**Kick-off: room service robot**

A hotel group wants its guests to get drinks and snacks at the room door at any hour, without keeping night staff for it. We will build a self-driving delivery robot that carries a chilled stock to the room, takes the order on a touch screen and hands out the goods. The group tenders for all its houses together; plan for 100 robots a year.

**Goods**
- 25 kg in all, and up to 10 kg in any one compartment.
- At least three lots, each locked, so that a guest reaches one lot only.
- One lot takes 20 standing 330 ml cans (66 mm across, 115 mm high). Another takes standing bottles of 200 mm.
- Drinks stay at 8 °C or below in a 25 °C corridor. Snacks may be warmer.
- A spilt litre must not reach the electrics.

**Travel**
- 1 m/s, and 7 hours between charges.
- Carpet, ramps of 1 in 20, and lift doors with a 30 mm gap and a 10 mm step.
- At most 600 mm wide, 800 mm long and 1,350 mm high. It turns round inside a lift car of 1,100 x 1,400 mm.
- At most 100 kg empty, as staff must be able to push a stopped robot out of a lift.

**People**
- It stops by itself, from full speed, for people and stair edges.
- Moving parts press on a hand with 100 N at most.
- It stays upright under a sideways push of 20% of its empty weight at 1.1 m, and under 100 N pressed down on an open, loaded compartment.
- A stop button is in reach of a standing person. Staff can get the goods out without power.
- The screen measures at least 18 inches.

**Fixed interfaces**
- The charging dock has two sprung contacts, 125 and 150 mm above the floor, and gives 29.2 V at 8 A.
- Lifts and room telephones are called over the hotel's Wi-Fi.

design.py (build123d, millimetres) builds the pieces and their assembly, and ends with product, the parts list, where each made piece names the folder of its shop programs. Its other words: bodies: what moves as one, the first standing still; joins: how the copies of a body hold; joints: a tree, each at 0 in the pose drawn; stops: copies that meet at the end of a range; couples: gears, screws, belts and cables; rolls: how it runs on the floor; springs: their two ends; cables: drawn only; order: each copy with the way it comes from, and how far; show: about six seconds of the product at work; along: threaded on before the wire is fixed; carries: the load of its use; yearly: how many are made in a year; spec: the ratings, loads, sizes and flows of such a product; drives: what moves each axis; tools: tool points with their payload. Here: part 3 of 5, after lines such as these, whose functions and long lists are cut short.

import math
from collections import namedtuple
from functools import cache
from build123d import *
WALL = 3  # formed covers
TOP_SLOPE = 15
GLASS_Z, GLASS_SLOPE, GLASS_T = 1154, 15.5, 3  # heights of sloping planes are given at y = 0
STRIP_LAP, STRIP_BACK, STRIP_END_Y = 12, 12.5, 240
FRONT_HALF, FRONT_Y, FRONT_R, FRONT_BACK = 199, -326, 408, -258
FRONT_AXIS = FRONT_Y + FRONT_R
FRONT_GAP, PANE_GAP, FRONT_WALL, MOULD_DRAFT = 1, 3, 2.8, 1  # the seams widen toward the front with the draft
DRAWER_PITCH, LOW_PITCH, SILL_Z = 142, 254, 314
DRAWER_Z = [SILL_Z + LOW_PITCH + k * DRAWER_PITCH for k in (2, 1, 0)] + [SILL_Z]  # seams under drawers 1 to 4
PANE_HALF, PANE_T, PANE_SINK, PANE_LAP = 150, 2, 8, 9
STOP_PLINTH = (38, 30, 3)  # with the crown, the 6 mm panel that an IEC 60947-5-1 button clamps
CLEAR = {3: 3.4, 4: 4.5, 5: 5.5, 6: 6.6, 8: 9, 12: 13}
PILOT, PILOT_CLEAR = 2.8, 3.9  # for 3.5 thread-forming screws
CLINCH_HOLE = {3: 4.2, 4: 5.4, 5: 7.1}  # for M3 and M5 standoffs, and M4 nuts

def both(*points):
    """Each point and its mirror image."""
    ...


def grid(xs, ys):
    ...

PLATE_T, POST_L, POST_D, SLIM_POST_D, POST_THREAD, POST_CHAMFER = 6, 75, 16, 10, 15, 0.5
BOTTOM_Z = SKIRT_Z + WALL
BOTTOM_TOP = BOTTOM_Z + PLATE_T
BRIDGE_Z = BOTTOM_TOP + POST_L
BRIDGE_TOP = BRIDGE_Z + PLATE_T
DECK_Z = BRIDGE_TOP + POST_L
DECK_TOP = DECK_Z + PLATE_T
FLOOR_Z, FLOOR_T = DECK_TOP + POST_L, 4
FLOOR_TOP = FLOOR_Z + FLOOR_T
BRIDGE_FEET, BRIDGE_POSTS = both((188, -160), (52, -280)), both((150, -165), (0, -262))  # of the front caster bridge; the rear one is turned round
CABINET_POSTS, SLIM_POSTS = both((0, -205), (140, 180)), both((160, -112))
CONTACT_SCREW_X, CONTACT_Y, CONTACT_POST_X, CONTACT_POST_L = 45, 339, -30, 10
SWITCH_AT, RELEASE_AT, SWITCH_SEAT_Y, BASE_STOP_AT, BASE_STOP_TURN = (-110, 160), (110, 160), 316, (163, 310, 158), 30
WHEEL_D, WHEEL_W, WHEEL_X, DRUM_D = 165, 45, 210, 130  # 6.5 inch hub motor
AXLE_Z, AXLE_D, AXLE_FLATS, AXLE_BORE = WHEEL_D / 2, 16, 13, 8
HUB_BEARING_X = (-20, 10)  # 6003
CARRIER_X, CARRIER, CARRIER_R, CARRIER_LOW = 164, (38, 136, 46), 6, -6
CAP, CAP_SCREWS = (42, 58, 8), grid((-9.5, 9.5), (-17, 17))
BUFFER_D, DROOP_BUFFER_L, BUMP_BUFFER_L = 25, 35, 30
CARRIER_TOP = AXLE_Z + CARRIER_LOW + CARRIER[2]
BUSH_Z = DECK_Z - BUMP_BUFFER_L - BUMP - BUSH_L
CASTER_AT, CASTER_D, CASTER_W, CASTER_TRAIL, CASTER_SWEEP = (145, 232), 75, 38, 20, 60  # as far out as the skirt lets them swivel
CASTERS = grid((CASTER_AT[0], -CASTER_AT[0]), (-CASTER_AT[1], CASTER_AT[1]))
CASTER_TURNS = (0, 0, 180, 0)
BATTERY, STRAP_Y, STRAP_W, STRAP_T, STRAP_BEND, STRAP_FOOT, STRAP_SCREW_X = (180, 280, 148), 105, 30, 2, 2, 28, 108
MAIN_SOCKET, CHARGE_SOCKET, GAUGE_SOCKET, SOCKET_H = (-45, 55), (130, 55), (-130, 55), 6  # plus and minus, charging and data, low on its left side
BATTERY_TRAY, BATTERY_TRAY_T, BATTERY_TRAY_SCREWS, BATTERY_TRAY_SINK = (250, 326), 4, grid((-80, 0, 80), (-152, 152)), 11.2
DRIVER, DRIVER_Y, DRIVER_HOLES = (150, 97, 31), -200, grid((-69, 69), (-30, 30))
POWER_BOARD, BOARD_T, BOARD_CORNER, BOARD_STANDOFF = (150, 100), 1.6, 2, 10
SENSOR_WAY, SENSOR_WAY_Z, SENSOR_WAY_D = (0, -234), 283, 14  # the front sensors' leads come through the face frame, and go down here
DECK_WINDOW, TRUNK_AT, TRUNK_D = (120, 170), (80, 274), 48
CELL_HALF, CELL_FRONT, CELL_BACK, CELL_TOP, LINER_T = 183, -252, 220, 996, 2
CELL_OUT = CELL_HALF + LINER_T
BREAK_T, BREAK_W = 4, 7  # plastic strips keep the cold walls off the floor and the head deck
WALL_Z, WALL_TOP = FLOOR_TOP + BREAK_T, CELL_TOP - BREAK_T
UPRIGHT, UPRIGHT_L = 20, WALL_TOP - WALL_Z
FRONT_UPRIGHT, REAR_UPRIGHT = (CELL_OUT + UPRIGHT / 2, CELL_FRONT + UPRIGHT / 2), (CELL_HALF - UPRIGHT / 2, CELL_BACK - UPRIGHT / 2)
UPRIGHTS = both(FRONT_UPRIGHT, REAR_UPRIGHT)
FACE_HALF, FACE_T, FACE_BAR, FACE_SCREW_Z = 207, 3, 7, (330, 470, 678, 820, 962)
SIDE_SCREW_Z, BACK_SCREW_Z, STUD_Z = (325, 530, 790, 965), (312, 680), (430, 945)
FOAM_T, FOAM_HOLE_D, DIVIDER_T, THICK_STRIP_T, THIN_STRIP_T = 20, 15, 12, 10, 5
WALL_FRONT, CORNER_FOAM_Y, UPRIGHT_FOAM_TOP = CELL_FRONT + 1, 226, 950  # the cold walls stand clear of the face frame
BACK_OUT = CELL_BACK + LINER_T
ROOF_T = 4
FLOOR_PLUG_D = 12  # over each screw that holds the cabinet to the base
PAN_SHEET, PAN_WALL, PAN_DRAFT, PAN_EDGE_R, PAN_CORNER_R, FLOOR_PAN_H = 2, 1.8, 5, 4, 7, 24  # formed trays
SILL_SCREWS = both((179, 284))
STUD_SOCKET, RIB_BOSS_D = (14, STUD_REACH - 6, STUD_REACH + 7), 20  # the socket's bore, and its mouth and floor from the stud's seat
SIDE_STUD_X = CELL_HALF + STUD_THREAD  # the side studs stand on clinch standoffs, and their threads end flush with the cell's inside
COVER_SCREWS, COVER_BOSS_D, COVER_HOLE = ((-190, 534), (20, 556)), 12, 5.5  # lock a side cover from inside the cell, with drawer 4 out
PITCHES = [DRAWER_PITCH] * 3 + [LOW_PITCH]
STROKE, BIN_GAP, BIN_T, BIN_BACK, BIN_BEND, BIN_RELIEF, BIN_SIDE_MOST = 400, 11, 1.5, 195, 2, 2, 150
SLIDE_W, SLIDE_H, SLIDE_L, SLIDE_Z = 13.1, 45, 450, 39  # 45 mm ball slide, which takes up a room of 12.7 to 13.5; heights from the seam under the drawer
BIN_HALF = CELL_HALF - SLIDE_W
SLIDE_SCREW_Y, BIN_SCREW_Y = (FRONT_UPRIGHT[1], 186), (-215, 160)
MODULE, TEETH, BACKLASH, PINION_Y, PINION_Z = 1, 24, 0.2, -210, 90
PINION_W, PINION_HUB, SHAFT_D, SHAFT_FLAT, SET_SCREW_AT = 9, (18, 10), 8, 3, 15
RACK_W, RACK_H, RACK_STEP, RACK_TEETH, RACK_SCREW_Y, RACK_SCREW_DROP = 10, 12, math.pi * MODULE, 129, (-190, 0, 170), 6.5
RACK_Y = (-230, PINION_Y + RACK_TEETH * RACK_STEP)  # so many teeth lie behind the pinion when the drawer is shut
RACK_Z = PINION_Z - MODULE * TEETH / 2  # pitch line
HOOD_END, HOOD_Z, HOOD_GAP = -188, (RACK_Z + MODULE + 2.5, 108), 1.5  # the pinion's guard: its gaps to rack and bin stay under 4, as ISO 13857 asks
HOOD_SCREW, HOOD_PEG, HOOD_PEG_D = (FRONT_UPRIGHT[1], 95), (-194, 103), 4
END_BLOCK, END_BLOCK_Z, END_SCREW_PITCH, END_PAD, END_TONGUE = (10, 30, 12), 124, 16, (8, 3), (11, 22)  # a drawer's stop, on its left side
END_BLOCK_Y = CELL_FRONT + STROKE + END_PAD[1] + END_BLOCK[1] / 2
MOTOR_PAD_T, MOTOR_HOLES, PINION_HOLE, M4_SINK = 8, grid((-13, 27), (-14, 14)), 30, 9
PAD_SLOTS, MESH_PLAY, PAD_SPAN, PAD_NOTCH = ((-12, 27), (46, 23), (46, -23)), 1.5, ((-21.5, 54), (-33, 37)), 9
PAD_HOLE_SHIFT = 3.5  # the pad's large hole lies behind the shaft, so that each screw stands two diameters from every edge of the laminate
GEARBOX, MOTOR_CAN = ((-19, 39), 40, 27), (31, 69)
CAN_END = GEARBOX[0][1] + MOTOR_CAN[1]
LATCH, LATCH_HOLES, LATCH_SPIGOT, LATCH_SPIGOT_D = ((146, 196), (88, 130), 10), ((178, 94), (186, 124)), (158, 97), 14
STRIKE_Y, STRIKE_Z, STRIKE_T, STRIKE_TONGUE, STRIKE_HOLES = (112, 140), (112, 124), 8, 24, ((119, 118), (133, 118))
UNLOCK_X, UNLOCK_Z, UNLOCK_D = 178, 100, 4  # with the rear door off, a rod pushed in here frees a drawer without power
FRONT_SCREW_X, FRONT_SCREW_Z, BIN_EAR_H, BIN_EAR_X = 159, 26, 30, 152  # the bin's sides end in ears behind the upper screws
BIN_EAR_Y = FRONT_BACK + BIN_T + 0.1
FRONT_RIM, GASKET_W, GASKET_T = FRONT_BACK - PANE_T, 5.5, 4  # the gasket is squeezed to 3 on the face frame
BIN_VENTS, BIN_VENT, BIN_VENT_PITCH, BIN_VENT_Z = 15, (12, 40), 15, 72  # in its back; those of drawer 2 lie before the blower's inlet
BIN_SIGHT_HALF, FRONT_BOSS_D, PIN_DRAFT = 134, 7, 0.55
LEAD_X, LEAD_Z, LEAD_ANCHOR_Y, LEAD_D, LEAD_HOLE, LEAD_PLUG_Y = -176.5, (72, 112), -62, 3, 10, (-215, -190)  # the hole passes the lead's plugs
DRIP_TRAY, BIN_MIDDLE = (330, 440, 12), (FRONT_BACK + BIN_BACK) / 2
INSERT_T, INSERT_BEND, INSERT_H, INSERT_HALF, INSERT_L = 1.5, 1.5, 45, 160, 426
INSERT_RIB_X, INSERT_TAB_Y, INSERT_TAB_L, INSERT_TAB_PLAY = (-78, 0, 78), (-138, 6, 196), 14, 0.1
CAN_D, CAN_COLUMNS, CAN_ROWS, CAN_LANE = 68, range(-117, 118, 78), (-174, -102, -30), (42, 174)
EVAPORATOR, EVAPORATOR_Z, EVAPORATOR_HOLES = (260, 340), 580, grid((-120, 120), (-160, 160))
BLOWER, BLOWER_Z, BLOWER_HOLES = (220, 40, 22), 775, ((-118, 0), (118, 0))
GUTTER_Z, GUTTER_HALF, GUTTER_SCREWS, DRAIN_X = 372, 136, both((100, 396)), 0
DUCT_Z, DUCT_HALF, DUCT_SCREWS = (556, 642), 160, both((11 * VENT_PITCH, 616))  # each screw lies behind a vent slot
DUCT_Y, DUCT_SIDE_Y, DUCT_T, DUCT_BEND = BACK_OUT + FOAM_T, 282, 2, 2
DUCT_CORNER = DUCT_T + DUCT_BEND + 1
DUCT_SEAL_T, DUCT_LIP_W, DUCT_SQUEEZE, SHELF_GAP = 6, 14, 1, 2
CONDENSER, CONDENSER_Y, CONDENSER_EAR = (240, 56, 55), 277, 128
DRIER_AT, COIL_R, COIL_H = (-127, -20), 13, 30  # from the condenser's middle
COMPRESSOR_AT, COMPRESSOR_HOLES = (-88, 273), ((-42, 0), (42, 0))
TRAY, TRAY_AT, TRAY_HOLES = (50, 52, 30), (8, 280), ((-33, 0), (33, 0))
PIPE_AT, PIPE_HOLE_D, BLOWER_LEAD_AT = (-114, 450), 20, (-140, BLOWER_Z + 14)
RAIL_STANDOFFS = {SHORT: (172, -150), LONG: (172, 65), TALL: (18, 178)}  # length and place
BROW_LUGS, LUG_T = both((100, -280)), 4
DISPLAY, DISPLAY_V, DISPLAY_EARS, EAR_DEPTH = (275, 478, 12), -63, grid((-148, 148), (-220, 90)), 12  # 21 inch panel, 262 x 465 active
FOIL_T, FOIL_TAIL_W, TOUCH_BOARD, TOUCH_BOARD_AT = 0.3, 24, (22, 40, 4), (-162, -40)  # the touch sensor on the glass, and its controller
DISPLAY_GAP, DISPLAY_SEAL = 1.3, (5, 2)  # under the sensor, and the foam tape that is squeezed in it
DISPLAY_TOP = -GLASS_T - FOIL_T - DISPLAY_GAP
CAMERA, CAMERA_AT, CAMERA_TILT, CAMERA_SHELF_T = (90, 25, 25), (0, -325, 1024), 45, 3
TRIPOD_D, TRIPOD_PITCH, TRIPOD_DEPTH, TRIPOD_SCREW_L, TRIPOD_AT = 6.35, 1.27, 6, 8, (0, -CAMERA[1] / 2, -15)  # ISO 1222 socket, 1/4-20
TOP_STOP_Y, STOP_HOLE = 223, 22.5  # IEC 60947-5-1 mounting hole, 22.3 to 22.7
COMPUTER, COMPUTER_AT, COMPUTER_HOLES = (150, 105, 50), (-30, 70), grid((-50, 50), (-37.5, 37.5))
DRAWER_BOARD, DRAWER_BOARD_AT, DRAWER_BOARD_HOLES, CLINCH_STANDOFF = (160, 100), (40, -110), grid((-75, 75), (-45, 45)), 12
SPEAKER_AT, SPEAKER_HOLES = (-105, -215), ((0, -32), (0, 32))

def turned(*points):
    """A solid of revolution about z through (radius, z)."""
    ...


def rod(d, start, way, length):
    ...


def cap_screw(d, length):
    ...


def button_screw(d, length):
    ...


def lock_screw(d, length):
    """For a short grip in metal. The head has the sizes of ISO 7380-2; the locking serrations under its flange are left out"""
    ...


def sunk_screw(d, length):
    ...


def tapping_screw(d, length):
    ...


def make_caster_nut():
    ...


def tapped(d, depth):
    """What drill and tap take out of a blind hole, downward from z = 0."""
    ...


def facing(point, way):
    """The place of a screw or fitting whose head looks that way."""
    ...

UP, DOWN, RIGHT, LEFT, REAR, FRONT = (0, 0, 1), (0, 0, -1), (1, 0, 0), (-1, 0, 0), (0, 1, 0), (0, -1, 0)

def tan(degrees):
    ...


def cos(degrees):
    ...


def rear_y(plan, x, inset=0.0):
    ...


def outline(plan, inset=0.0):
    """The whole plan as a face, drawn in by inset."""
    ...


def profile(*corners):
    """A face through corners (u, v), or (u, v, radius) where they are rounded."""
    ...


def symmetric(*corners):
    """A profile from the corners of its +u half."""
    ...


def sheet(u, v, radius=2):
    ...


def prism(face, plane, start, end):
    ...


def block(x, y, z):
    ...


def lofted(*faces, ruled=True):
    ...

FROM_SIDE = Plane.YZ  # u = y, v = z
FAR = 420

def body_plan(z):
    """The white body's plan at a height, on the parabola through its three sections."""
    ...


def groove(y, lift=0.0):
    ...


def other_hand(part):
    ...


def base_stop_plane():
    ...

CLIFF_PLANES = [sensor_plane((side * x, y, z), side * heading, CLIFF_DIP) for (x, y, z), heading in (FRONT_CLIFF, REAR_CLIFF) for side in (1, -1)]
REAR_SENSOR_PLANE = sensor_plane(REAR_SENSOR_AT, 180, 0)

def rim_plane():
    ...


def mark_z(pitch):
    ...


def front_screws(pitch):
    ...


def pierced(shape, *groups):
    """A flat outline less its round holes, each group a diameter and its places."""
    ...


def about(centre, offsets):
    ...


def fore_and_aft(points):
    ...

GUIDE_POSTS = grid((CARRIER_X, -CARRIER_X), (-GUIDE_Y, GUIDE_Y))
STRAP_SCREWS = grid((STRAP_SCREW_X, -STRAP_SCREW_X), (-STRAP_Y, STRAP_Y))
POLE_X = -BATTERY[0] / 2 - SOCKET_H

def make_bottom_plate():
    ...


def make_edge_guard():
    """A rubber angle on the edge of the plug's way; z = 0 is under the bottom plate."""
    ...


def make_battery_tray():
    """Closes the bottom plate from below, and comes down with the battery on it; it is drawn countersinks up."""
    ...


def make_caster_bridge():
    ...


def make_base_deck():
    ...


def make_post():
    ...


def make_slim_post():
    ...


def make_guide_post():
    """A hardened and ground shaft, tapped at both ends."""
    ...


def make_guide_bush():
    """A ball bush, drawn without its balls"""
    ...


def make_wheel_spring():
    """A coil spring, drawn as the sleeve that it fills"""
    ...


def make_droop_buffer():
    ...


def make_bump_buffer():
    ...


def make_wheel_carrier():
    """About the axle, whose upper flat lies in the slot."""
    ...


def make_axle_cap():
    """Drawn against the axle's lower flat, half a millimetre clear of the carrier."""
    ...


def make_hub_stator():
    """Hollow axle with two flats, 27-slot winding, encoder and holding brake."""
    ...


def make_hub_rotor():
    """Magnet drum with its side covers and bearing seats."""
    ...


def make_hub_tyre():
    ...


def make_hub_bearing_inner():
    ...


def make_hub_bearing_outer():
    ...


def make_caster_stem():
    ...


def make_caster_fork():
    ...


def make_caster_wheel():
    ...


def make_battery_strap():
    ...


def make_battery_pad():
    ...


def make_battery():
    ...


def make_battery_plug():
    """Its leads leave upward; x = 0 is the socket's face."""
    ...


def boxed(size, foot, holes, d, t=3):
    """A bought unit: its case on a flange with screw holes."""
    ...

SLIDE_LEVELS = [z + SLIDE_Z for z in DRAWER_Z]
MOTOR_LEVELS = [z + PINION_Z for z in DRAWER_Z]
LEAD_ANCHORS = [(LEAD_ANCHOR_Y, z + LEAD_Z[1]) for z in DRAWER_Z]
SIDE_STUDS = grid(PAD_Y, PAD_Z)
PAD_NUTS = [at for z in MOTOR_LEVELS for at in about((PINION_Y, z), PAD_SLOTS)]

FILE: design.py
LATCH_SCREWS, LATCH_SPIGOTS = ([at for z in DRAWER_Z for at in about((0, z), places)] for places in (LATCH_HOLES, [LATCH_SPIGOT]))
HOOD_SCREWS, HOOD_PEGS = ([(y, seam + z) for seam in DRAWER_Z] for y, z in (HOOD_SCREW, HOOD_PEG))
UNLOCK_HOLES = [(UNLOCK_X, z + UNLOCK_Z) for z in DRAWER_Z]
BACK_SCREWS, BACK_STUDS = (both(*grid(REAR_UPRIGHT[:1], levels)) for levels in (BACK_SCREW_Z, STUD_Z))
COOLER_SCREWS = about((0, EVAPORATOR_Z), EVAPORATOR_HOLES) + about((0, BLOWER_Z), BLOWER_HOLES) + GUTTER_SCREWS
DRAIN_AT = (DRAIN_X, GUTTER_Z + 4.5)


def make_cabinet_floor():
    plan = body_plan(FLOOR_Z)
    with BuildPart() as floor:
        with BuildSketch() as blank:
            add(outline(plan, 6) & symmetric((FACE_HALF - 1, CELL_FRONT), (FAR, CELL_FRONT + 270), (FAR, -20)))
            add(outline(plan._replace(r_nose=40), 23) & symmetric((FAR, -200), (FAR, FAR)))
            with Locations((137, 266)):  # air for the condenser
                SlotOverall(46, 22, mode=Mode.SUBTRACT)
        extrude(pierced(blank.face(), (CLEAR[6], CABINET_POSTS + SLIM_POSTS + UPRIGHTS), (TRUNK_D, [TRUNK_AT]), (SENSOR_WAY_D, [SENSOR_WAY]),
                        (4, about(COMPRESSOR_AT, COMPRESSOR_HOLES) + about(TRAY_AT, TRAY_HOLES))), FLOOR_T, dir=UP)
    return floor.part


def make_thermal_break():
    """Lies under or over a side wall and its two uprights."""
    out, notch, strip = CELL_OUT + UPRIGHT, CELL_HALF - UPRIGHT, CELL_HALF + BREAK_W
    front, rear = CELL_FRONT + UPRIGHT, CELL_BACK - UPRIGHT
    blank = profile((CELL_HALF, CELL_FRONT), (out, CELL_FRONT), (out, front), (strip, front, 3), (strip, CELL_BACK), (notch, CELL_BACK), (notch, rear), (CELL_HALF, rear))
    with BuildPart() as pad:
        extrude(pierced(blank, (CLEAR[6], (FRONT_UPRIGHT, REAR_UPRIGHT))), BREAK_T, dir=UP)
    return pad.part


def upright(across, along):
    """A square bar, tapped M6 at both ends; across and along list the tapped holes (size, height) in x and in y."""
    with BuildPart() as bar:
        Box(UPRIGHT, UPRIGHT, UPRIGHT_L, align=(Align.CENTER, Align.CENTER, Align.MIN))
        with Locations(facing((0, 0, UPRIGHT_L), UP), facing((0, 0, 0), DOWN)):
            add(tapped(6, POST_THREAD), mode=Mode.SUBTRACT)
        add([rod(d, (-UPRIGHT, 0, z - WALL_Z), RIGHT, 2 * UPRIGHT) for d, z in across], mode=Mode.SUBTRACT)
        add([rod(d, (0, -UPRIGHT, z - WALL_Z), REAR, 2 * UPRIGHT) for d, z in along], mode=Mode.SUBTRACT)
    return bar.part


FRONT_UPRIGHT_HOLES = [(4, z) for z in SLIDE_LEVELS + [z for _, z in HOOD_SCREWS]], [(4, z) for z in FACE_SCREW_Z]
REAR_UPRIGHT_HOLES = [(5, z) for z in SIDE_SCREW_Z], [(5, z) for z in BACK_SCREW_Z + STUD_Z]


def make_front_upright():
    """Of laminate, as it stands outside the cold wall."""
    return upright(*FRONT_UPRIGHT_HOLES)


def make_rear_upright():
    with BuildPart() as bar:
        add(upright(*REAR_UPRIGHT_HOLES))
        add([rod(UNLOCK_D, (x - REAR_UPRIGHT[0], -UPRIGHT, z - WALL_Z), REAR, 2 * UPRIGHT) for x, z in UNLOCK_HOLES], mode=Mode.SUBTRACT)
    return bar.part


# Walls and their foam are drawn flat, with v the height above the floor.
def side_wall(*more):
    return pierced(sheet((WALL_FRONT, CELL_BACK), (WALL_Z, WALL_TOP)), (CLEAR[4], grid(SLIDE_SCREW_Y[:1], SLIDE_LEVELS)), (CLINCH_HOLE[4], grid(SLIDE_SCREW_Y[1:], SLIDE_LEVELS)),
                   (CLEAR[5], grid(REAR_UPRIGHT[1:], SIDE_SCREW_Z)), (CLINCH_HOLE[5], SIDE_STUDS), (COVER_HOLE, COVER_SCREWS), *more)


def make_side_wall_right():
    with BuildPart() as wall:
        extrude(side_wall((PINION_HOLE, grid([PINION_Y], MOTOR_LEVELS)), (CLINCH_HOLE[4], PAD_NUTS), (CLEAR[4], LATCH_SCREWS + HOOD_SCREWS), (LATCH_SPIGOT_D, LATCH_SPIGOTS),
                          (HOOD_PEG_D + 0.2, HOOD_PEGS)), LINER_T, dir=UP)
    return wall.part


def make_side_wall_left():
    with BuildPart() as wall:
        extrude(side_wall((LEAD_HOLE, LEAD_ANCHORS)), LINER_T, dir=UP)
    return wall.part


def make_back_wall():
    with BuildPart() as wall:
        extrude(pierced(sheet((-CELL_OUT, CELL_OUT), (WALL_Z, WALL_TOP)), (CLEAR[5], BACK_SCREWS + BACK_STUDS), (UNLOCK_D, UNLOCK_HOLES), (PILOT, COOLER_SCREWS),
                        (CLEAR[4], DUCT_SCREWS), (PIPE_HOLE_D, [PIPE_AT]), (8.5, [DRAIN_AT]), (LEAD_HOLE, [BLOWER_LEAD_AT])), LINER_T, dir=UP)
    return wall.part


def side_foam(*more):
    """It is pressed over low screw heads and nuts, and pierced only for what passes through it."""
    return pierced(sheet((CELL_FRONT + UPRIGHT + 0.5, CELL_BACK - UPRIGHT), (WALL_Z + 0.5, WALL_TOP - 0.5)), (RIB_BOSS_D + 2, SIDE_STUDS), (FOAM_HOLE_D, COVER_SCREWS), *more)


def make_side_foam_right():
    (_, end), (low, high), can = *PAD_SPAN, MOTOR_CAN[0] / 2 + 3
    with BuildPart() as foam:
        with BuildSketch():
            add(side_foam((FOAM_HOLE_D, LATCH_SPIGOTS)))
            with Locations(*grid([PINION_Y], MOTOR_LEVELS)):
                add(profile((-30, low - 2), (end + 1, low - 2, 5), (end + 1, -can), (CAN_END + 6, -can, 5), (CAN_END + 6, can, 5), (end + 1, can), (end + 1, high + 2, 5), (-30, high + 2)), mode=Mode.SUBTRACT)
        extrude(amount=FOAM_T)
    return foam.part


def make_motor_foam():
    """Covers the cold wall under a motor's can."""
    can, end, tongue = MOTOR_CAN[0] / 2 + 2.5, PAD_SPAN[0][1] + 1, PAD_NOTCH - 1
    with BuildPart() as foam:
        extrude(profile((GEARBOX[0][1], -tongue), (end, -tongue), (end, -can), (CAN_END + 5.5, -can, 5), (CAN_END + 5.5, can, 5), (end, can), (end, tongue), (GEARBOX[0][1], tongue)), THIN_STRIP_T, dir=UP)
    return foam.part


def make_upright_foam():
    with BuildPart() as foam:
        extrude(sheet((CELL_FRONT + 0.5, CELL_FRONT + UPRIGHT), (WALL_Z, UPRIGHT_FOAM_TOP)), THIN_STRIP_T, dir=UP)
    return foam.part


def make_corner_foam():
    """Covers a side wall's rear edge, where the shells leave no room for the full thickness."""
    with BuildPart() as foam:
        extrude(sheet((CELL_BACK - UPRIGHT, CORNER_FOAM_Y), (WALL_Z + 0.5, WALL_TOP - 0.5)), THICK_STRIP_T, dir=UP)
    return foam.part


def make_side_foam_left():
    with BuildPart() as foam:
        extrude(side_foam((FOAM_HOLE_D, LEAD_ANCHORS)), FOAM_T, dir=UP)
    return foam.part


def make_back_foam():
    with BuildPart() as foam:
        with BuildSketch():
            add(pierced(sheet((-CELL_OUT, CELL_OUT), (FLOOR_TOP + 0.5, CELL_TOP - 0.5)), (FOAM_HOLE_D, [BLOWER_LEAD_AT, DRAIN_AT, *BACK_SCREWS, *DUCT_SCREWS]),
                        (PIPE_HOLE_D + 5, [PIPE_AT])))
            for x, z in UNLOCK_HOLES:
                add(SlotCenterPoint((CELL_OUT, z), (x, z), UNLOCK_D, mode=Mode.PRIVATE), mode=Mode.SUBTRACT)
            for x, z in BACK_STUDS:
                add(SlotCenterPoint((1.1 * x, z), (x, z), RIB_BOSS_D + 2, mode=Mode.PRIVATE), mode=Mode.SUBTRACT)
        extrude(amount=FOAM_T)
    return foam.part


def cell_plan(play):
    """The cell's inside, less the rear uprights."""
    half, notch = CELL_HALF - play, CELL_HALF - UPRIGHT - 0.5
    return symmetric((half, CELL_FRONT + play), (half, CELL_BACK - UPRIGHT - 0.5), (notch, CELL_BACK - UPRIGHT - 0.5), (notch, CELL_BACK - play))


def make_floor_foam():
    with BuildPart() as foam:
        with BuildSketch():
            add(pierced(cell_plan(0.5), (FLOOR_PLUG_D + 8, CABINET_POSTS + SLIM_POSTS)))
            add(sheet((-10, 10), (CELL_FRONT - 10, SENSOR_WAY[1] + 10), 4), mode=Mode.SUBTRACT)
        extrude(amount=FOAM_T)
    return foam.part


def make_roof_foam():
    with BuildPart() as foam:
        extrude(cell_plan(0.5), THICK_STRIP_T, dir=UP)
    return foam.part


def pan_body(plan, high, inset=0.0, above=0.0):
    """A formed tray as a solid; plan draws its rim, drawn in by so much."""
    with BuildPart() as tub:
        add(lofted(*[Pos(0, 0, z) * plan(inset + (high - z) * tan(PAN_DRAFT)) for z in (inset, high + above)]))
        fillet(tub.faces().sort_by(Axis.Z)[0].edges(), PAN_EDGE_R - inset)
    return tub.part


def pan(plan, high):
    with BuildPart() as tray:
        add(pan_body(plan, high))
        add(pan_body(plan, high, PAN_WALL, 1), mode=Mode.SUBTRACT)
    return tray.part


def liner_plan(inset):
    half, notch, step, r = CELL_HALF - 0.5 - inset, CELL_HALF - UPRIGHT - 4 - inset, CELL_BACK - UPRIGHT - 0.5 - inset, PAN_CORNER_R + 2 - inset
    return symmetric((half, CELL_FRONT + 0.5 + inset, r), (half, step, r), (notch, step, 4 + inset), (notch, CELL_BACK - 0.5 - inset, r))


def make_floor_liner():
    """A pan of 3.5 litres, with a plugged hole over each floor screw; the bead of silicone between its rim and the walls is left out"""
    with BuildPart() as liner:
        add(pan(liner_plan, FLOOR_PAN_H))
        with Locations(*CABINET_POSTS, *SLIM_POSTS):
            Hole(FLOOR_PLUG_D / 2)
    return liner.part


def make_divider():
    """Keeps the cold air from the top drawer, which only the walls cool."""
    with BuildPart() as divider:
        extrude(cell_plan(0.1), DIVIDER_T, dir=UP)
    return divider.part


FACE_SCREWS = grid((FRONT_UPRIGHT[0], -FRONT_UPRIGHT[0]), FACE_SCREW_Z)


def make_face_frame():
    with BuildPart() as frame:
        with BuildSketch():
            add(pierced(sheet((-FACE_HALF, FACE_HALF), (FLOOR_Z, CELL_TOP)), (PILOT_CLEAR, SILL_SCREWS), (SENSOR_WAY_D, [(SENSOR_WAY[0], SENSOR_WAY_Z)])))
            for z, pitch in zip(DRAWER_Z, PITCHES):
                add(sheet((-CELL_HALF, CELL_HALF), (z + FACE_BAR, z + pitch - FACE_BAR), 1.5), mode=Mode.SUBTRACT)
                low = z + END_BLOCK_Z - END_PAD[0]  # the tongue that the drawer's stop meets
                add(sheet((-CELL_HALF - 5, END_TONGUE[0] - CELL_HALF), (low, low + END_TONGUE[1])))
        extrude(amount=FACE_T)
        with Locations(*[(x, z, FACE_T) for x, z in FACE_SCREWS]):
            CounterSinkHole(CLEAR[4] / 2, M4_SINK / 2, counter_sink_angle=90)
    return frame.part


def make_head_deck():
    with BuildPart() as deck:
        with BuildSketch() as blank:
            with Locations((0, FRONT_AXIS)):
                Circle(FRONT_R - 6)
            add(symmetric((FRONT_HALF - 6, -FAR), (FRONT_HALF - 6, CELL_FRONT)), mode=Mode.INTERSECT)
            add(symmetric((FACE_HALF - 2, FRONT_BACK + 2, 2), (FACE_HALF - 2, 150, 20), (CELL_OUT, BACK_OUT, 4)))
        extrude(pierced(blank.face(), (CLEAR[6], UPRIGHTS), (4, both(*RAIL_STANDOFFS.values()) + BROW_LUGS), (CLEAR[4], about(COMPUTER_AT, COMPUTER_HOLES)),
                        (CLINCH_HOLE[3], about(DRAWER_BOARD_AT, DRAWER_BOARD_HOLES)), (3, about(SPEAKER_AT, SPEAKER_HOLES))), ROOF_T, dir=UP)
    return deck.part


# ---------------------------------------------------------------- drawers and their drives
# A slide's parts lie along y about its middle height, with x = 0 on the cell's wall and +x toward the bin.
def slide_member(*section):
    return prism(profile(*section, *[(u, -v) for u, v in section[::-1]]), Plane.XZ, -CELL_FRONT - SLIDE_L, -CELL_FRONT)


def make_slide_outer():
    """Outer channel, middle member and balls, with the slide's end stops, drawn as one"""
    h = SLIDE_H / 2
    with BuildPart() as member:
        add(slide_member((0, h), (10.5, h), (10.5, 13.1), (7.6, 13.1), (7.6, 15.1), (4.4, 15.1), (4.4, 13.1), (1.5, 13.1)))
        add([rod(CLEAR[4], (0, y, 0), RIGHT, 2) for y in SLIDE_SCREW_Y], mode=Mode.SUBTRACT)
    return member.part


def make_slide_inner():
    with BuildPart() as member:
        add(slide_member((SLIDE_W, 13), (7.5, 13), (7.5, 15), (4.5, 15), (4.5, 13), (3, 13), (3, 11), (SLIDE_W - 4, 11)))
        add([rod(d, (5, y, 0), RIGHT, SLIDE_W) for d, ys in ((10, SLIDE_SCREW_Y), (4, BIN_SCREW_Y)) for y in ys], mode=Mode.SUBTRACT)
    return member.part


RIGHT_SIDE_HOLES = [*grid(RACK_SCREW_Y, [RACK_Z - RACK_SCREW_DROP]), *STRIKE_HOLES]
LEFT_SIDE_HOLES = [(END_BLOCK_Y + way * END_SCREW_PITCH / 2, END_BLOCK_Z) for way in (-1, 1)]


def bin_tops(pitch):
    """Heights of a bin's front, and of its sides and back."""
    return pitch - BIN_GAP, min(pitch - BIN_GAP, BIN_GAP + BIN_SIDE_MOST)


def bin_sight(pitch):
    return sheet((-BIN_SIGHT_HALF, BIN_SIGHT_HALF), (mark_z(pitch) + 15, pitch - BIN_GAP - 15), 8)


def bin_vents(level):
    with BuildSketch() as vents:
        with Locations((0, level)), GridLocations(BIN_VENT_PITCH, 0, BIN_VENTS, 1):
            SlotOverall(BIN_VENT[1], BIN_VENT[0], rotation=90)
    return vents.faces()


def drawer_bin(pitch):
    """A tray folded from one blank, its front tied to its sides by two ears; z = 0 is the seam under the drawer."""
    low, (front, side), t, r = BIN_GAP, bin_tops(pitch), BIN_T, BIN_BEND
    corner = r + t + BIN_RELIEF

    def channel(a, b, first):
        return profile((a, first), (a, low, r + t), (b, low, r + t), (b, side), (b - t, side), (b - t, low + t, r), (a + t, low + t, r), (a + t, first))

    with BuildPart() as tray:
        add(prism(channel(-BIN_HALF, BIN_HALF, side), Plane.XZ, corner - BIN_BACK, -FRONT_BACK - corner))
        add(prism(channel(FRONT_BACK, BIN_BACK, front), FROM_SIDE, corner - BIN_HALF, BIN_HALF - corner))
        y, x = BIN_EAR_Y, BIN_HALF - t
        ear = prism(profile((BIN_EAR_X, y), (BIN_HALF, y, r + t), (BIN_HALF, y + corner), (x, y + corner), (x, y + t, r), (BIN_EAR_X, y + t)), Plane.XY, side - BIN_EAR_H, side)
        add([ear, other_hand(ear)])
        add(prism(bin_sight(pitch), Plane.XZ, -FRONT_BACK - 5, -FRONT_BACK + 1), mode=Mode.SUBTRACT)
        add([rod(PILOT_CLEAR, (x, FRONT_BACK, z), REAR, 5) for x, z in front_screws(pitch)], mode=Mode.SUBTRACT)
        add([rod(CLEAR[4], (-FAR, y, SLIDE_Z), RIGHT, 2 * FAR) for y in BIN_SCREW_Y], mode=Mode.SUBTRACT)
        add([rod(CLEAR[4], (0, y, z), way, FAR) for way, holes in ((RIGHT, RIGHT_SIDE_HOLES), (LEFT, LEFT_SIDE_HOLES)) for y, z in holes], mode=Mode.SUBTRACT)
        add([prism(vent, Plane.XZ, -BIN_BACK - 1, 5 - BIN_BACK) for vent in bin_vents(BIN_VENT_Z)], mode=Mode.SUBTRACT)
    return tray.part


def make_bin():
    return drawer_bin(DRAWER_PITCH)


def make_deep_bin():
    return drawer_bin(LOW_PITCH)


def make_stop_block():
    """Its rubber pad meets the face frame at the end of the stroke. With its two screws out, which are reached in the open bin, the drawer comes out for cleaning."""
    with BuildPart() as stop:
        Box(*END_BLOCK, align=(Align.MAX, Align.CENTER, Align.CENTER))
        add([rod(4, (0, y - END_BLOCK_Y, 0), LEFT, END_BLOCK[0]) for y, _ in LEFT_SIDE_HOLES], mode=Mode.SUBTRACT)
    return stop.part


def drip_tray_plan(inset):
    return sheet(*[(inset - size / 2, size / 2 - inset) for size in DRIP_TRAY[:2]], PAN_CORNER_R - inset)


def make_drip_tray():
    """Lies loose in a bin, and holds 1.4 litres."""
    return pan(drip_tray_plan, DRIP_TRAY[2])


def insert_openings():
    with BuildSketch() as openings:
        with Locations(*grid(CAN_COLUMNS, CAN_ROWS)):
            Circle(CAN_D / 2)
        with Locations(*grid(CAN_COLUMNS, [sum(CAN_LANE) / 2])):
            SlotCenterToCenter(CAN_LANE[1] - CAN_LANE[0], CAN_D, rotation=90)
        with Locations(*grid(INSERT_RIB_X, INSERT_TAB_Y)):
            Rectangle(INSERT_T + 2 * INSERT_TAB_PLAY, INSERT_TAB_L + 2 * INSERT_TAB_PLAY)
    return openings.faces()


def make_bin_insert():
    """Keeps 24 cans upright. Three rows of holes and the head of each lane come clear of the front above; the cans behind are slid forward along their lane."""
    half, t, r = INSERT_HALF, INSERT_T, INSERT_BEND
    section = profile((-half, 0), (-half, INSERT_H, r + t), (half, INSERT_H, r + t), (half, 0), (half - t, 0), (half - t, INSERT_H - t, r), (t - half, INSERT_H - t, r), (t - half, 0))
    with BuildPart() as insert:
        add(prism(section, Plane.XZ, -INSERT_L / 2, INSERT_L / 2))
        extrude(insert_openings(), INSERT_H, dir=UP, mode=Mode.SUBTRACT)
    return insert.part


def make_insert_rib():
    """Stands on the drip tray between two columns of cans; its tabs are welded in the insert's slots. It is drawn as the side walls are."""
    with BuildPart() as rib:
        with BuildSketch():
            add(sheet((-INSERT_L / 2, INSERT_L / 2), (0, INSERT_H - INSERT_T), 3))
            with Locations(*grid(INSERT_TAB_Y, [INSERT_H - INSERT_T])):
                Rectangle(INSERT_TAB_L, 2 * INSERT_T)
        extrude(amount=INSERT_T)
    return rib.part


def inner_pane(pitch):
    """Closes the back of a drawer front: it lies on the front's rim, clamped between its bosses and the bin."""
    low, half = FRONT_GAP, FRONT_HALF - FRONT_GAP / 2
    with BuildPart() as glazing:
        extrude(pierced(sheet((-half, half), (low, pitch - low)), (PILOT_CLEAR, front_screws(pitch)), (LEAD_HOLE, [(LEAD_X, LEAD_Z[0])])), PANE_T, dir=UP)
    return glazing.part


def make_inner_pane():
    return inner_pane(DRAWER_PITCH)


def make_tall_inner_pane():
    return inner_pane(LOW_PITCH)


def gasket(pitch):
    """A hollow profile of 25 N a metre, so that 31 N shut the tallest drawer; it is drawn solid"""
    half, low = CELL_HALF + 1, FACE_BAR - GASKET_W
    with BuildPart() as seal:
        with BuildSketch():
            add(sheet((-half - GASKET_W, half + GASKET_W), (low, pitch - low), 4))
            add(sheet((-half, half), (FACE_BAR, pitch - FACE_BAR), 1.5), mode=Mode.SUBTRACT)
        extrude(amount=GASKET_T)
    return seal.part


def make_gasket():
    return gasket(DRAWER_PITCH)


def make_tall_gasket():
    return gasket(LOW_PITCH)


RACK_GAPS = range(math.ceil((RACK_Y[0] - PINION_Y) / RACK_STEP) + 1, RACK_TEETH + 1)

def make_rack():
    """Along y, with z = 0 on its pitch line and y = 0 under the pinion when the drawer is shut. It ends in the middle of a gap, so it runs out of mesh and in again."""
    half, lean = RACK_STEP / 4 + BACKLASH / 2, tan(20)
    flank = [(-half - MODULE * lean, MODULE), (1.25 * MODULE * lean - half, -1.25 * MODULE)]
    gap = flank + [(-u, v) for u, v in flank[::-1]]
    start, end = (y - PINION_Y for y in RACK_Y)
    with BuildPart() as rack:
        with BuildSketch(FROM_SIDE):
            Polygon((end, MODULE - RACK_H), *[(min(k * RACK_STEP - u, end), v) for k in RACK_GAPS[::-1] for u, v in gap][1:], (start, MODULE), (start, MODULE - RACK_H), align=None)
        extrude(amount=RACK_W)
        add([rod(4, (0, y - PINION_Y, -RACK_SCREW_DROP), RIGHT, RACK_W) for y in RACK_SCREW_Y], mode=Mode.SUBTRACT)
    return rack.part


def gear_outline():
    """Involute teeth of 20 degrees, the first on +x."""
    pitch = MODULE * TEETH / 2
    base_r, tip, root = pitch * cos(20), pitch + MODULE, pitch - 1.25 * MODULE

    def half_angle(r):
        def involute(radius):
            angle = math.acos(min(base_r / radius, 1))
            return math.tan(angle) - angle

        return math.degrees((RACK_STEP - BACKLASH) / (4 * pitch) + involute(pitch) - involute(r))

    def at(r, angle):
        return Vector(r, 0).rotate(Axis.Z, angle)

    radii, edges = (root, (root + tip) / 2, tip), []
    for k in range(TEETH):
        turn, step = 360 * k / TEETH, 360 / TEETH
        rise, fall = [[at(r, turn + way * half_angle(r)) for r in radii[::-way]] for way in (-1, 1)]
        edges += [Edge.make_three_point_arc(*rise), Edge.make_three_point_arc(rise[2], at(tip, turn), fall[0]), Edge.make_three_point_arc(*fall),
                  Edge.make_three_point_arc(fall[2], at(root, turn + step / 2), at(root, turn + step - half_angle(root)))]
    return Face(Wire(edges))


def make_pinion():
    """Its set screw bears on the flat of the gearmotor's shaft."""
    with BuildPart() as pinion:
        extrude(gear_outline(), PINION_W, dir=UP)
        add(rod(PINION_HUB[0], (0, 0, PINION_W), UP, PINION_HUB[1]))
        Hole(SHAFT_D / 2)
        add(rod(4, (0, 0, SET_SCREW_AT), REAR, PINION_HUB[0]), mode=Mode.SUBTRACT)
    return pinion.part


# The gearmotor's parts have z = 0 on its mounting face, with the shaft toward -z and the motor toward +x.
PINION_REACH = CELL_OUT + MOTOR_PAD_T - BIN_HALF - 1


def make_gearmotor():
    """Bevel and spur gearbox, brush motor and encoder; without current a hand turns it back."""
    (a, b), wide, thick = GEARBOX
    with BuildPart() as motor:
        extrude(sheet((a, b), (-wide / 2, wide / 2), 4), thick, dir=UP)
        add(rod(MOTOR_CAN[0], (b, 0, thick / 2), RIGHT, MOTOR_CAN[1]))
        add([rod(4, (*at, 0), UP, 9) for at in MOTOR_HOLES], mode=Mode.SUBTRACT)
        add(rod(SHAFT_D + 0.05, (0, 0, 0), UP, 20), mode=Mode.SUBTRACT)
        add(rod(20, (0, 0, 8), UP, 8), mode=Mode.SUBTRACT)
    return motor.part


def make_gearmotor_shaft():
    with BuildPart() as shaft:
        add(rod(SHAFT_D - 0.02, (0, 0, 1 - PINION_REACH), UP, PINION_REACH + 18))
        add(rod(19.8, (0, 0, 8.1), UP, 7.8))
        add(block((-5, 5), (SHAFT_FLAT, 5), (-PINION_REACH, -3)), mode=Mode.SUBTRACT)
    return shaft.part


def motor_pad_blank():
    (front, end), (low, high), can = *PAD_SPAN, GEARBOX[0][1] - 1
    with BuildSketch() as blank:
        add(profile((front, low, 3), (end, low, 5), (end, -PAD_NOTCH), (can, -PAD_NOTCH, 2), (can, PAD_NOTCH, 2), (end, PAD_NOTCH), (end, high, 5), (front, high, 3)))
        with Locations((PAD_HOLE_SHIFT, 0)):
            Circle(MODULE * (TEETH / 2 + 1) + 0.5, mode=Mode.SUBTRACT)  # passes over the pinion, and then slides along its hub
        with Locations(*PAD_SLOTS):
            SlotCenterToCenter(2 * MESH_PLAY, CLEAR[4], rotation=90, mode=Mode.SUBTRACT)
    return blank.face()


def make_motor_pad():
    """Stands the gearbox off the cold wall. Its slots set the mesh, with the drawer loaded and out."""
    with BuildPart() as pad:
        extrude(motor_pad_blank(), MOTOR_PAD_T, dir=UP)
        with Locations(*[facing((*at, 0), DOWN) for at in MOTOR_HOLES]):
            CounterSinkHole(CLEAR[4] / 2, M4_SINK / 2, counter_sink_angle=90)
    return pad.part


# Guard, latch and strike are drawn as the side walls are, with z = 0 on the right wall's inside.
HOOD_T = SLIDE_W - HOOD_GAP


def make_pinion_guard():
    """Fills the slot over the rack from the face frame to behind the pinion, which turns in its pocket."""
    with BuildPart() as guard:
        extrude(sheet((CELL_FRONT + 0.5, HOOD_END), HOOD_Z), HOOD_T, dir=DOWN)
        add(rod(PINION_HOLE, (PINION_Y, PINION_Z, 0), DOWN, HOOD_T), mode=Mode.SUBTRACT)
        add(rod(HOOD_PEG_D - 0.2, (*HOOD_PEG, 0), UP, LINER_T - 0.2))
        with Locations(facing((*HOOD_SCREW, -HOOD_T), DOWN)):
            CounterSinkHole(CLEAR[4] / 2, M4_SINK / 2, counter_sink_angle=90)
    return guard.part


def make_latch():
    """Its sprung hook catches the strike and closes a switch; a coil or the button behind lifts the hook."""
    (front, rear), heights, thick = LATCH
    with BuildPart() as latch:
        extrude(sheet((front, rear), heights), thick, dir=DOWN)
        add(rod(LATCH_SPIGOT_D - 0.4, (*LATCH_SPIGOT, 0), UP, 6))
        add(rod(5, (rear, UNLOCK_Z, UNLOCK_X - CELL_HALF), RIGHT, 2))
        add(block((front, STRIKE_Y[1] + STRIKE_TONGUE + 2), (STRIKE_Z[0] - 2, STRIKE_Z[1] + 2), (STRIKE_T - SLIDE_W - 3.5, STRIKE_T - SLIDE_W + 1.5)), mode=Mode.SUBTRACT)
        add([rod(4, (*at, 0), DOWN, 8) for at in LATCH_HOLES], mode=Mode.SUBTRACT)
    return latch.part


def make_strike():
    (low, high), tip, top = STRIKE_Z, STRIKE_Y[1] + STRIKE_TONGUE, STRIKE_T - SLIDE_W
    with BuildPart() as strike:
        add(block(STRIKE_Y, STRIKE_Z, (-SLIDE_W, top)))
        add(prism(sheet((STRIKE_Y[0], tip), STRIKE_Z, 4) - sheet((tip - 11, tip - 3), (low + 3, high - 3), 1), Plane.XY, top - 2, top))
        add([rod(4, (*at, top), DOWN, STRIKE_T) for at in STRIKE_HOLES], mode=Mode.SUBTRACT)
    return strike.part


# ---------------------------------------------------------------- cooling
# Evaporator and blower have z = 0 on the back wall, and +z toward the drawers.
def make_evaporator():
    """A cold plate with upright fins; every second fin is drawn"""
    with BuildPart() as plate:
        with BuildSketch(Plane.XY.offset(4)):
            RectangleRounded(*EVAPORATOR, 10)
        extrude(amount=4)
        with BuildSketch(Plane.XY.offset(8)):
            with GridLocations(8, 0, 28, 1):
                Rectangle(1, EVAPORATOR[1])
        extrude(amount=10)
        add([rod(9, (*at, 0), UP, 4) for at in EVAPORATOR_HOLES])
        add([rod(PILOT_CLEAR, (*at, 0), UP, 8) for at in EVAPORATOR_HOLES], mode=Mode.SUBTRACT)
    return plate.part


def make_blower():
    """Draws from the front, and blows down between the evaporator's fins over their whole width."""
    wide, high, deep = BLOWER
    with BuildPart() as blower:
        add(block((-wide / 2, wide / 2), (-high / 2, high / 2), (0, deep)))
        extrude(pierced(sheet((-wide / 2 - 15, wide / 2 + 15), (-8, 8), 4), (PILOT_CLEAR, BLOWER_HOLES)), 8, dir=UP)
        add([block((20 - wide / 2, wide / 2 - 4), v, w) for v, w in (((-6, high / 2 - 3), (3, deep)), ((-high / 2, 0), (8, deep - 4)))], mode=Mode.SUBTRACT)
    return blower.part


def make_drip_gutter():
    """Catches the evaporator's water; its spigot passes through the back wall, and ends in a nipple for the hose."""
    deep, high = 20, 16
    with BuildPart() as gutter:
        add(block((-GUTTER_HALF, GUTTER_HALF), (CELL_BACK - deep, CELL_BACK), (GUTTER_Z, GUTTER_Z + high)))
        add(block((2 - GUTTER_HALF, GUTTER_HALF - 2), (CELL_BACK - deep + 2, CELL_BACK - 2), (GUTTER_Z + 2, GUTTER_Z + high)), mode=Mode.SUBTRACT)
        for x, z in GUTTER_SCREWS:
            add(block((x - 7, x + 7), (CELL_BACK - 3, CELL_BACK), (GUTTER_Z + high - 4, z + 7)))
            add(rod(PILOT_CLEAR, (x, CELL_BACK, z), FRONT, 3), mode=Mode.SUBTRACT)
        add(rod(8, (DRAIN_AT[0], CELL_BACK, DRAIN_AT[1]), REAR, DUCT_Y - CELL_BACK))
        add(rod(6.3, (DRAIN_AT[0], DUCT_Y, DRAIN_AT[1]), REAR, 10))
        add(rod(4, (DRAIN_AT[0], CELL_BACK - 3, DRAIN_AT[1]), REAR, FOAM_T + 20), mode=Mode.SUBTRACT)
    return gutter.part


DUCT_DOOR = list(zip(DUCT_Z, (WALL, STRIP_BACK)))  # the heights of the duct's floor and roof, and how deep the door's inside lies there


def duct_shelves():
    """The flat parts of the duct's floor and roof, which reach to the door."""
    root, start, wide = DUCT_HALF - DUCT_CORNER, DUCT_Y + DUCT_CORNER, DUCT_HALF + DUCT_SEAL_T
    reach = symmetric((root, start), (root, start + 2), (wide, start + 2), (wide, FAR))
    floor, roof = [(outline(body_plan(z), inset + SHELF_GAP) & reach).face() for z, inset in DUCT_DOOR]
    window = Pos(0, CONDENSER_Y) * sheet((6 - CONDENSER[0] / 2, CONDENSER[0] / 2 - 6), (4 - CONDENSER[1] / 2, CONDENSER[1] / 2 - 4), 6)
    return pierced(floor - window, (PILOT, both((CONDENSER_EAR, CONDENSER_Y)))), roof


def duct_lip(z, inset):
    """A foam strip that closes the gap between a shelf of the duct and the door."""
    band = outline(body_plan(z), inset - DUCT_SQUEEZE) - outline(body_plan(z), inset + DUCT_LIP_W)
    with BuildPart() as lip:
        extrude(band & symmetric((DUCT_HALF, DUCT_Y), (DUCT_HALF, FAR)), DUCT_SEAL_T, dir=UP)
    return lip.part


def make_duct_floor_lip():
    return duct_lip(*DUCT_DOOR[0])


def make_duct_roof_lip():
    return duct_lip(*DUCT_DOOR[1])


def make_duct_cheek():
    """Foam that closes the duct's side from the cell's insulation to the door."""
    low, high = DUCT_Z[0] + DUCT_T, DUCT_Z[1] - DUCT_T
    apron, strip = (rear_y(body_plan(z), DUCT_HALF + DUCT_SEAL_T / 2, inset - DUCT_SQUEEZE / 2) for z, inset in DUCT_DOOR)
    step = groove(strip, -STRIP_LAP)[1]
    with BuildPart() as cheek:
        extrude(profile((DUCT_Y, low), (apron, low), (apron - 1, step), (strip + 2, step), (strip, high), (DUCT_Y, high)), DUCT_SEAL_T, dir=UP)
    return cheek.part


def make_air_duct():
    """Folded from one blank; it carries the condenser, and leads its air to the slots in the waist."""
    (low, high), t, r = DUCT_Z, DUCT_T, DUCT_BEND

    def channel(a, b, end):
        return profile((a, end), (a, DUCT_Y, r + t), (b, DUCT_Y, r + t), (b, end), (b - t, end), (b - t, DUCT_Y + t, r), (a + t, DUCT_Y + t, r), (a + t, end))

    with BuildPart() as duct:
        add(prism(channel(-DUCT_HALF, DUCT_HALF, DUCT_SIDE_Y), Plane.XY, low + DUCT_CORNER, high - DUCT_CORNER))
        add(prism(channel(low, high, DUCT_Y + DUCT_CORNER), Plane((0, 0, 0), UP, LEFT), DUCT_CORNER - DUCT_HALF, DUCT_HALF - DUCT_CORNER))
        add([prism(shelf, Plane.XY, z, z + t) for shelf, z in zip(duct_shelves(), (low, high - t))])
        add([rod(CLEAR[4], (x, DUCT_Y, z), REAR, t) for x, z in DUCT_SCREWS], mode=Mode.SUBTRACT)
    return duct.part


def make_condenser():
    """Finned block over four 50 mm fans, with the filter-drier and 2 m of coiled capillary at its end; it hangs by its ears from z = 0."""
    wide, deep, high = CONDENSER
    with BuildPart() as condenser:
        add(block((-wide / 2, wide / 2), (-deep / 2, deep / 2), (-high, 0)))
        add(block((-CONDENSER_EAR - 7, CONDENSER_EAR + 7), (-10, 10), (-2, 0)))
        with Locations((*DRIER_AT, -high)):
            add(turned((0, high - 6), (8, high - 10), (8, 0), (COIL_R, 0), (COIL_R, -COIL_H), (COIL_R - 4, -COIL_H), (COIL_R - 4, -2), (0, -2)))
        with Locations((0, 0, -15)), GridLocations(10, 0, 22, 1):
            Box(7, deep - 8, 50, mode=Mode.SUBTRACT)
        with Locations((0, 0, 8 - high)), GridLocations(56, 0, 4, 1):
            Cylinder(24, 16, mode=Mode.SUBTRACT)
        add([rod(PILOT_CLEAR, (x, 0, 0), DOWN, 2) for x, _ in both((CONDENSER_EAR, 0))], mode=Mode.SUBTRACT)
    return condenser.part


def make_compressor():
    """With its accumulator; its rubber feet are drawn as a flat foot"""
    with BuildPart() as compressor:
        extrude(pierced(sheet((-50, 50), (-28, 28), 10), (CLEAR[4], COMPRESSOR_HOLES)), 3, dir=UP)
        add(turned((0, 3), (22, 3), (22, 10), (28, 12), (28, 88), (20, 98), (0, 100)))
        add(rod(22, (-30, -16, 45), UP, 50))
    return compressor.part


def make_water_tray():
    wide, deep, high = TRAY
    with BuildPart() as tray:
        add(boxed(TRAY, (wide + 30, 18), TRAY_HOLES, CLEAR[4]))
        add(prism(sheet((2 - wide / 2, wide / 2 - 2), (2 - deep / 2, deep / 2 - 2)), Plane.XY, 2, high), mode=Mode.SUBTRACT)
    return tray.part


# ---------------------------------------------------------------- units in the head
def make_display():
    """z = 0 is the top of the cover glass."""
    wide, long, thick = DISPLAY
    top = DISPLAY_TOP
    with BuildPart() as display:
        add(block((-wide / 2, wide / 2), (DISPLAY_V - long / 2, DISPLAY_V + long / 2), (top - thick, top)))
        add(block((-70, 70), (-20, 90), (top - thick - 12, top - thick)))
        for u, v in DISPLAY_EARS:
            add(block(sorted((0.9 * u, 1.04 * u)), (v - 7, v + 7), (-EAR_DEPTH, 1.5 - EAR_DEPTH)))
            add(rod(CLEAR[3], (u, v, -EAR_DEPTH), UP, 2), mode=Mode.SUBTRACT)
    return display.part


def make_display_seal():
    """On the display's bezel; z = 0 is the top of the cover glass."""
    (wide, long, _), (band, thick) = DISPLAY, DISPLAY_SEAL
    with BuildPart() as seal:
        with BuildSketch(Plane((0, DISPLAY_V, DISPLAY_TOP))):
            Rectangle(wide, long)
            Rectangle(wide - 2 * band, long - 2 * band, mode=Mode.SUBTRACT)
        extrude(amount=thick)
    return seal.part


def make_touch_sensor():
    """The foil that is laminated to the underside of the cover glass, with its tail and controller; z = 0 is the top of the glass."""
    (wide, long, _), (u, v) = DISPLAY, TOUCH_BOARD_AT
    with BuildPart() as sensor:
        with BuildSketch(Plane.XY.offset(-GLASS_T)):
            with Locations((0, DISPLAY_V)):
                Rectangle(wide, long)
            with Locations((u / 2, v)):
                Rectangle(abs(u), FOIL_TAIL_W)
        extrude(amount=-FOIL_T)
        with Locations((u, v, -GLASS_T)):
            Box(*TOUCH_BOARD, align=(Align.CENTER, Align.CENTER, Align.MAX))
    return sensor.part


def make_camera():
    """z = 0 is its glass."""
    wide, high, deep = CAMERA
    with BuildPart() as camera:
        with BuildSketch():
            SlotOverall(wide, high)
        extrude(amount=-deep)
        add([rod(14 - abs(x) / 6, (x, 0, 0), DOWN, 0.5) for x in (-25, 0, 25)], mode=Mode.SUBTRACT)
        add(rod(TRIPOD_D, TRIPOD_AT, REAR, TRIPOD_DEPTH), mode=Mode.SUBTRACT)
    return camera.part


def make_computer():
    """Fanless, with Wi-Fi, inertial sensor and amplifier."""
    with BuildPart() as computer:
        Box(*COMPUTER, align=(Align.CENTER, Align.CENTER, Align.MIN))
        with Locations((0, 0, COMPUTER[2])), GridLocations(10, 0, 14, 1):
            Box(6, COMPUTER[1], 20, mode=Mode.SUBTRACT)
        add([rod(4, (*at, 0), UP, 9) for at in COMPUTER_HOLES], mode=Mode.SUBTRACT)
    return computer.part


def make_speaker():
    with BuildPart() as speaker:
        add(boxed((52, 52, 24), (16, 74), SPEAKER_HOLES, CLEAR[3]))
        add(turned((0, 24), (0, 19), (7, 17), (22, 24)), mode=Mode.SUBTRACT)
    return speaker.part


# ---------------------------------------------------------------- places
def level(points, z, way=UP):
    return [facing((x, y, z), way) for x, y in points]


def in_walls(points, x, way):
    """Places on the right wall and on the left one; way is 1 for heads that look outward, -1 for inward."""
    return [facing((side * x, y, z), (side * way, 0, 0)) for side in (1, -1) for y, z in points]


def across(points, y, way):
    return [facing((x, y, z), way) for x, z in points]


def from_side(x, y=0.0, z=0.0):
    return Plane((x, y, z), REAR, RIGHT).location


def from_front(y, z=0.0):
    return Plane((0, y, z), RIGHT, FRONT).location


def placed(places, piece):
    return [place * piece for place in places]


SIDES = (Location(), Rot(0, 0, 180))  # right, left; or front, rear
DRAWERS = list(zip(DRAWER_Z, PITCHES))
HUBS = [side * from_side(WHEEL_X, 0, AXLE_Z) for side in SIDES]
CARRIERS = [side * Pos(CARRIER_X, 0, AXLE_Z) for side in SIDES]
BATTERY_PADS = [side * Plane(at, along, way).location for side in SIDES for at, along, way in (
    ((0, STRAP_Y, BOTTOM_Z + BATTERY[2]), RIGHT, UP), ((0, BATTERY[1] / 2, BOTTOM_TOP + 45), UP, REAR),
    ((BATTERY[0] / 2, STRAP_Y, BOTTOM_Z + BATTERY[2] / 2), UP, RIGHT), ((BATTERY[0] / 2, -STRAP_Y, BOTTOM_Z + BATTERY[2] / 2), UP, RIGHT))]
SWIVELS = [Pos(x, y) * Rot(0, 0, turn) for (x, y), turn in zip(CASTERS, CASTER_TURNS)]
SLIDES = [Pos(side * CELL_HALF, 0, z) * Rot(0, 90 + 90 * side, 0) for z in SLIDE_LEVELS for side in (1, -1)]
MOTORS = [from_side(CELL_OUT + MOTOR_PAD_T, PINION_Y, z) for z in MOTOR_LEVELS]
STUDS = across(BACK_STUDS, BACK_OUT, REAR) + in_walls(SIDE_STUDS, SIDE_STUD_X, 1)
ON_CROWN = rim_plane().location * Pos(0, TOP_STOP_Y / cos(TOP_SLOPE))
STOPS = [base_stop_plane().location, ON_CROWN * Pos(0, 0, STOP_PLINTH[2])]
MAIN_SWITCH, BRAKE_RELEASE = across((SWITCH_AT, RELEASE_AT), SWITCH_SEAT_Y, REAR)
SENSORS = [plane.location for plane in (*CLIFF_PLANES, REAR_SENSOR_PLANE)]
LATCHES = [from_side(CELL_HALF, 0, z) for z in DRAWER_Z]
INSERTS = [Pos(0, BIN_MIDDLE, z + BIN_GAP + BIN_T + PAN_WALL) for z in DRAWER_Z]
END_BLOCKS = [Pos(-BIN_HALF, END_BLOCK_Y, z + END_BLOCK_Z) for z in DRAWER_Z]
POST_END = CONTACT_Y - CONTACT_POST_L
DRIVER_SCREWS, BOARD_SCREWS = about((0, DRIVER_Y), DRIVER_HOLES), about((0, -DRIVER_Y), DRIVER_HOLES)
POWER_BOARD_Z, DRAWER_BOARD_Z = BRIDGE_TOP + BOARD_STANDOFF, CELL_TOP + CLINCH_STANDOFF
HEXAGON_Y = FRONT_Y + PANE_SINK + PANE_T

if __name__ == "__main__":
    m6 = cap_screw(6, 16)
    self_tapper, small_tapper = tapping_screw(3.5, 16), tapping_screw(2.9, 9.5)
    assembly = Compound(children=[
        Pos(0, 0, BOTTOM_Z) * make_bottom_plate(),  # Bottom plate-1
        *placed([side * Pos(0, 0, BRIDGE_Z) for side in SIDES], make_caster_bridge()),  # Caster bridge
        Pos(0, 0, DECK_Z) * make_base_deck(),  # Base deck-1
        *placed(level(fore_and_aft(BRIDGE_FEET), BOTTOM_TOP) + level(fore_and_aft(BRIDGE_POSTS), BRIDGE_TOP) + level(CABINET_POSTS, DECK_TOP), make_post()),  # Post
        *placed(level(SLIM_POSTS, DECK_TOP), make_slim_post()),  # Slim post
        *placed(level(fore_and_aft(BRIDGE_FEET) + GUIDE_POSTS, BOTTOM_Z, DOWN), button_screw(6, 16)),  # Bottom screw
        *placed(level(fore_and_aft(BRIDGE_FEET), BRIDGE_TOP) + level(fore_and_aft(BRIDGE_POSTS), BRIDGE_Z, DOWN), m6),  # Bridge screw
        *placed(level(fore_and_aft(BRIDGE_POSTS) + GUIDE_POSTS, DECK_TOP) + level(CABINET_POSTS + SLIM_POSTS, DECK_Z, DOWN), m6),  # Deck screw
        *placed(level(CABINET_POSTS + SLIM_POSTS, FLOOR_TOP), lock_screw(6, 16)),  # Floor screw
        *placed(level(GUIDE_POSTS, BOTTOM_TOP), make_guide_post()),  # Guide post
        *placed(level(GUIDE_POSTS, BOTTOM_TOP), make_droop_buffer()),  # Droop buffer
        *placed(level(GUIDE_POSTS, DECK_Z - BUMP_BUFFER_L), make_bump_buffer()),  # Bump buffer
        *placed(level(GUIDE_POSTS, BUSH_Z), make_guide_bush()),  # Guide bush
        *placed(level(GUIDE_POSTS, CARRIER_TOP), make_wheel_spring()),  # Wheel spring
        *placed(CARRIERS, make_wheel_carrier()),  # Wheel carrier
        *placed([at * Pos(0, 0, -AXLE_FLATS / 2 - CAP[2]) for at in CARRIERS], make_axle_cap()),  # Axle cap
        *placed([at * screw for at in CARRIERS for screw in level(CAP_SCREWS, -AXLE_FLATS / 2 - CAP[2], DOWN)], cap_screw(8, 20)),  # Axle screw
        *placed(HUBS, make_hub_stator()),  # Hub stator
        *placed(HUBS, make_hub_rotor()),  # Hub rotor
        *placed(HUBS, make_hub_tyre()),  # Hub tyre
        *placed([hub * Pos(0, 0, z) for hub in HUBS for z in HUB_BEARING_X], make_hub_bearing_inner()),  # Hub bearing inner
        *placed([hub * Pos(0, 0, z) for hub in HUBS for z in HUB_BEARING_X], make_hub_bearing_outer()),  # Hub bearing outer
        *placed(SWIVELS, make_caster_stem()),  # Caster stem
        *placed(SWIVELS, make_caster_fork()),  # Caster fork
        *placed([at * from_side(0, CASTER_TRAIL, CASTER_D / 2) for at in SWIVELS], make_caster_wheel()),  # Caster wheel
        *placed(level(CASTERS, BRIDGE_TOP), make_caster_nut()),  # Caster nut
        Pos(0, 0, BOTTOM_Z) * Rot(180, 0, 0) * make_battery_tray(),  # Battery tray-1
        *placed(level(BATTERY_TRAY_SCREWS, BOTTOM_Z - BATTERY_TRAY_T, DOWN), sunk_screw(5, 10)),  # Battery tray screw
        Pos(0, 0, BOTTOM_Z) * make_battery(),  # Battery-1
        Pos(POLE_X, *MAIN_SOCKET) * make_battery_plug(),  # Battery plug-1
        Pos(0, 0, BOTTOM_Z) * make_edge_guard(),  # Edge guard-1
        *placed([Pos(0, y, BOTTOM_Z) for y in (-STRAP_Y, STRAP_Y)], make_battery_strap()),  # Battery strap
        *placed(BATTERY_PADS, make_battery_pad()),  # Battery pad
        *placed(level(STRAP_SCREWS, BOTTOM_Z + STRAP_T), lock_screw(4, 6)),  # Strap screw
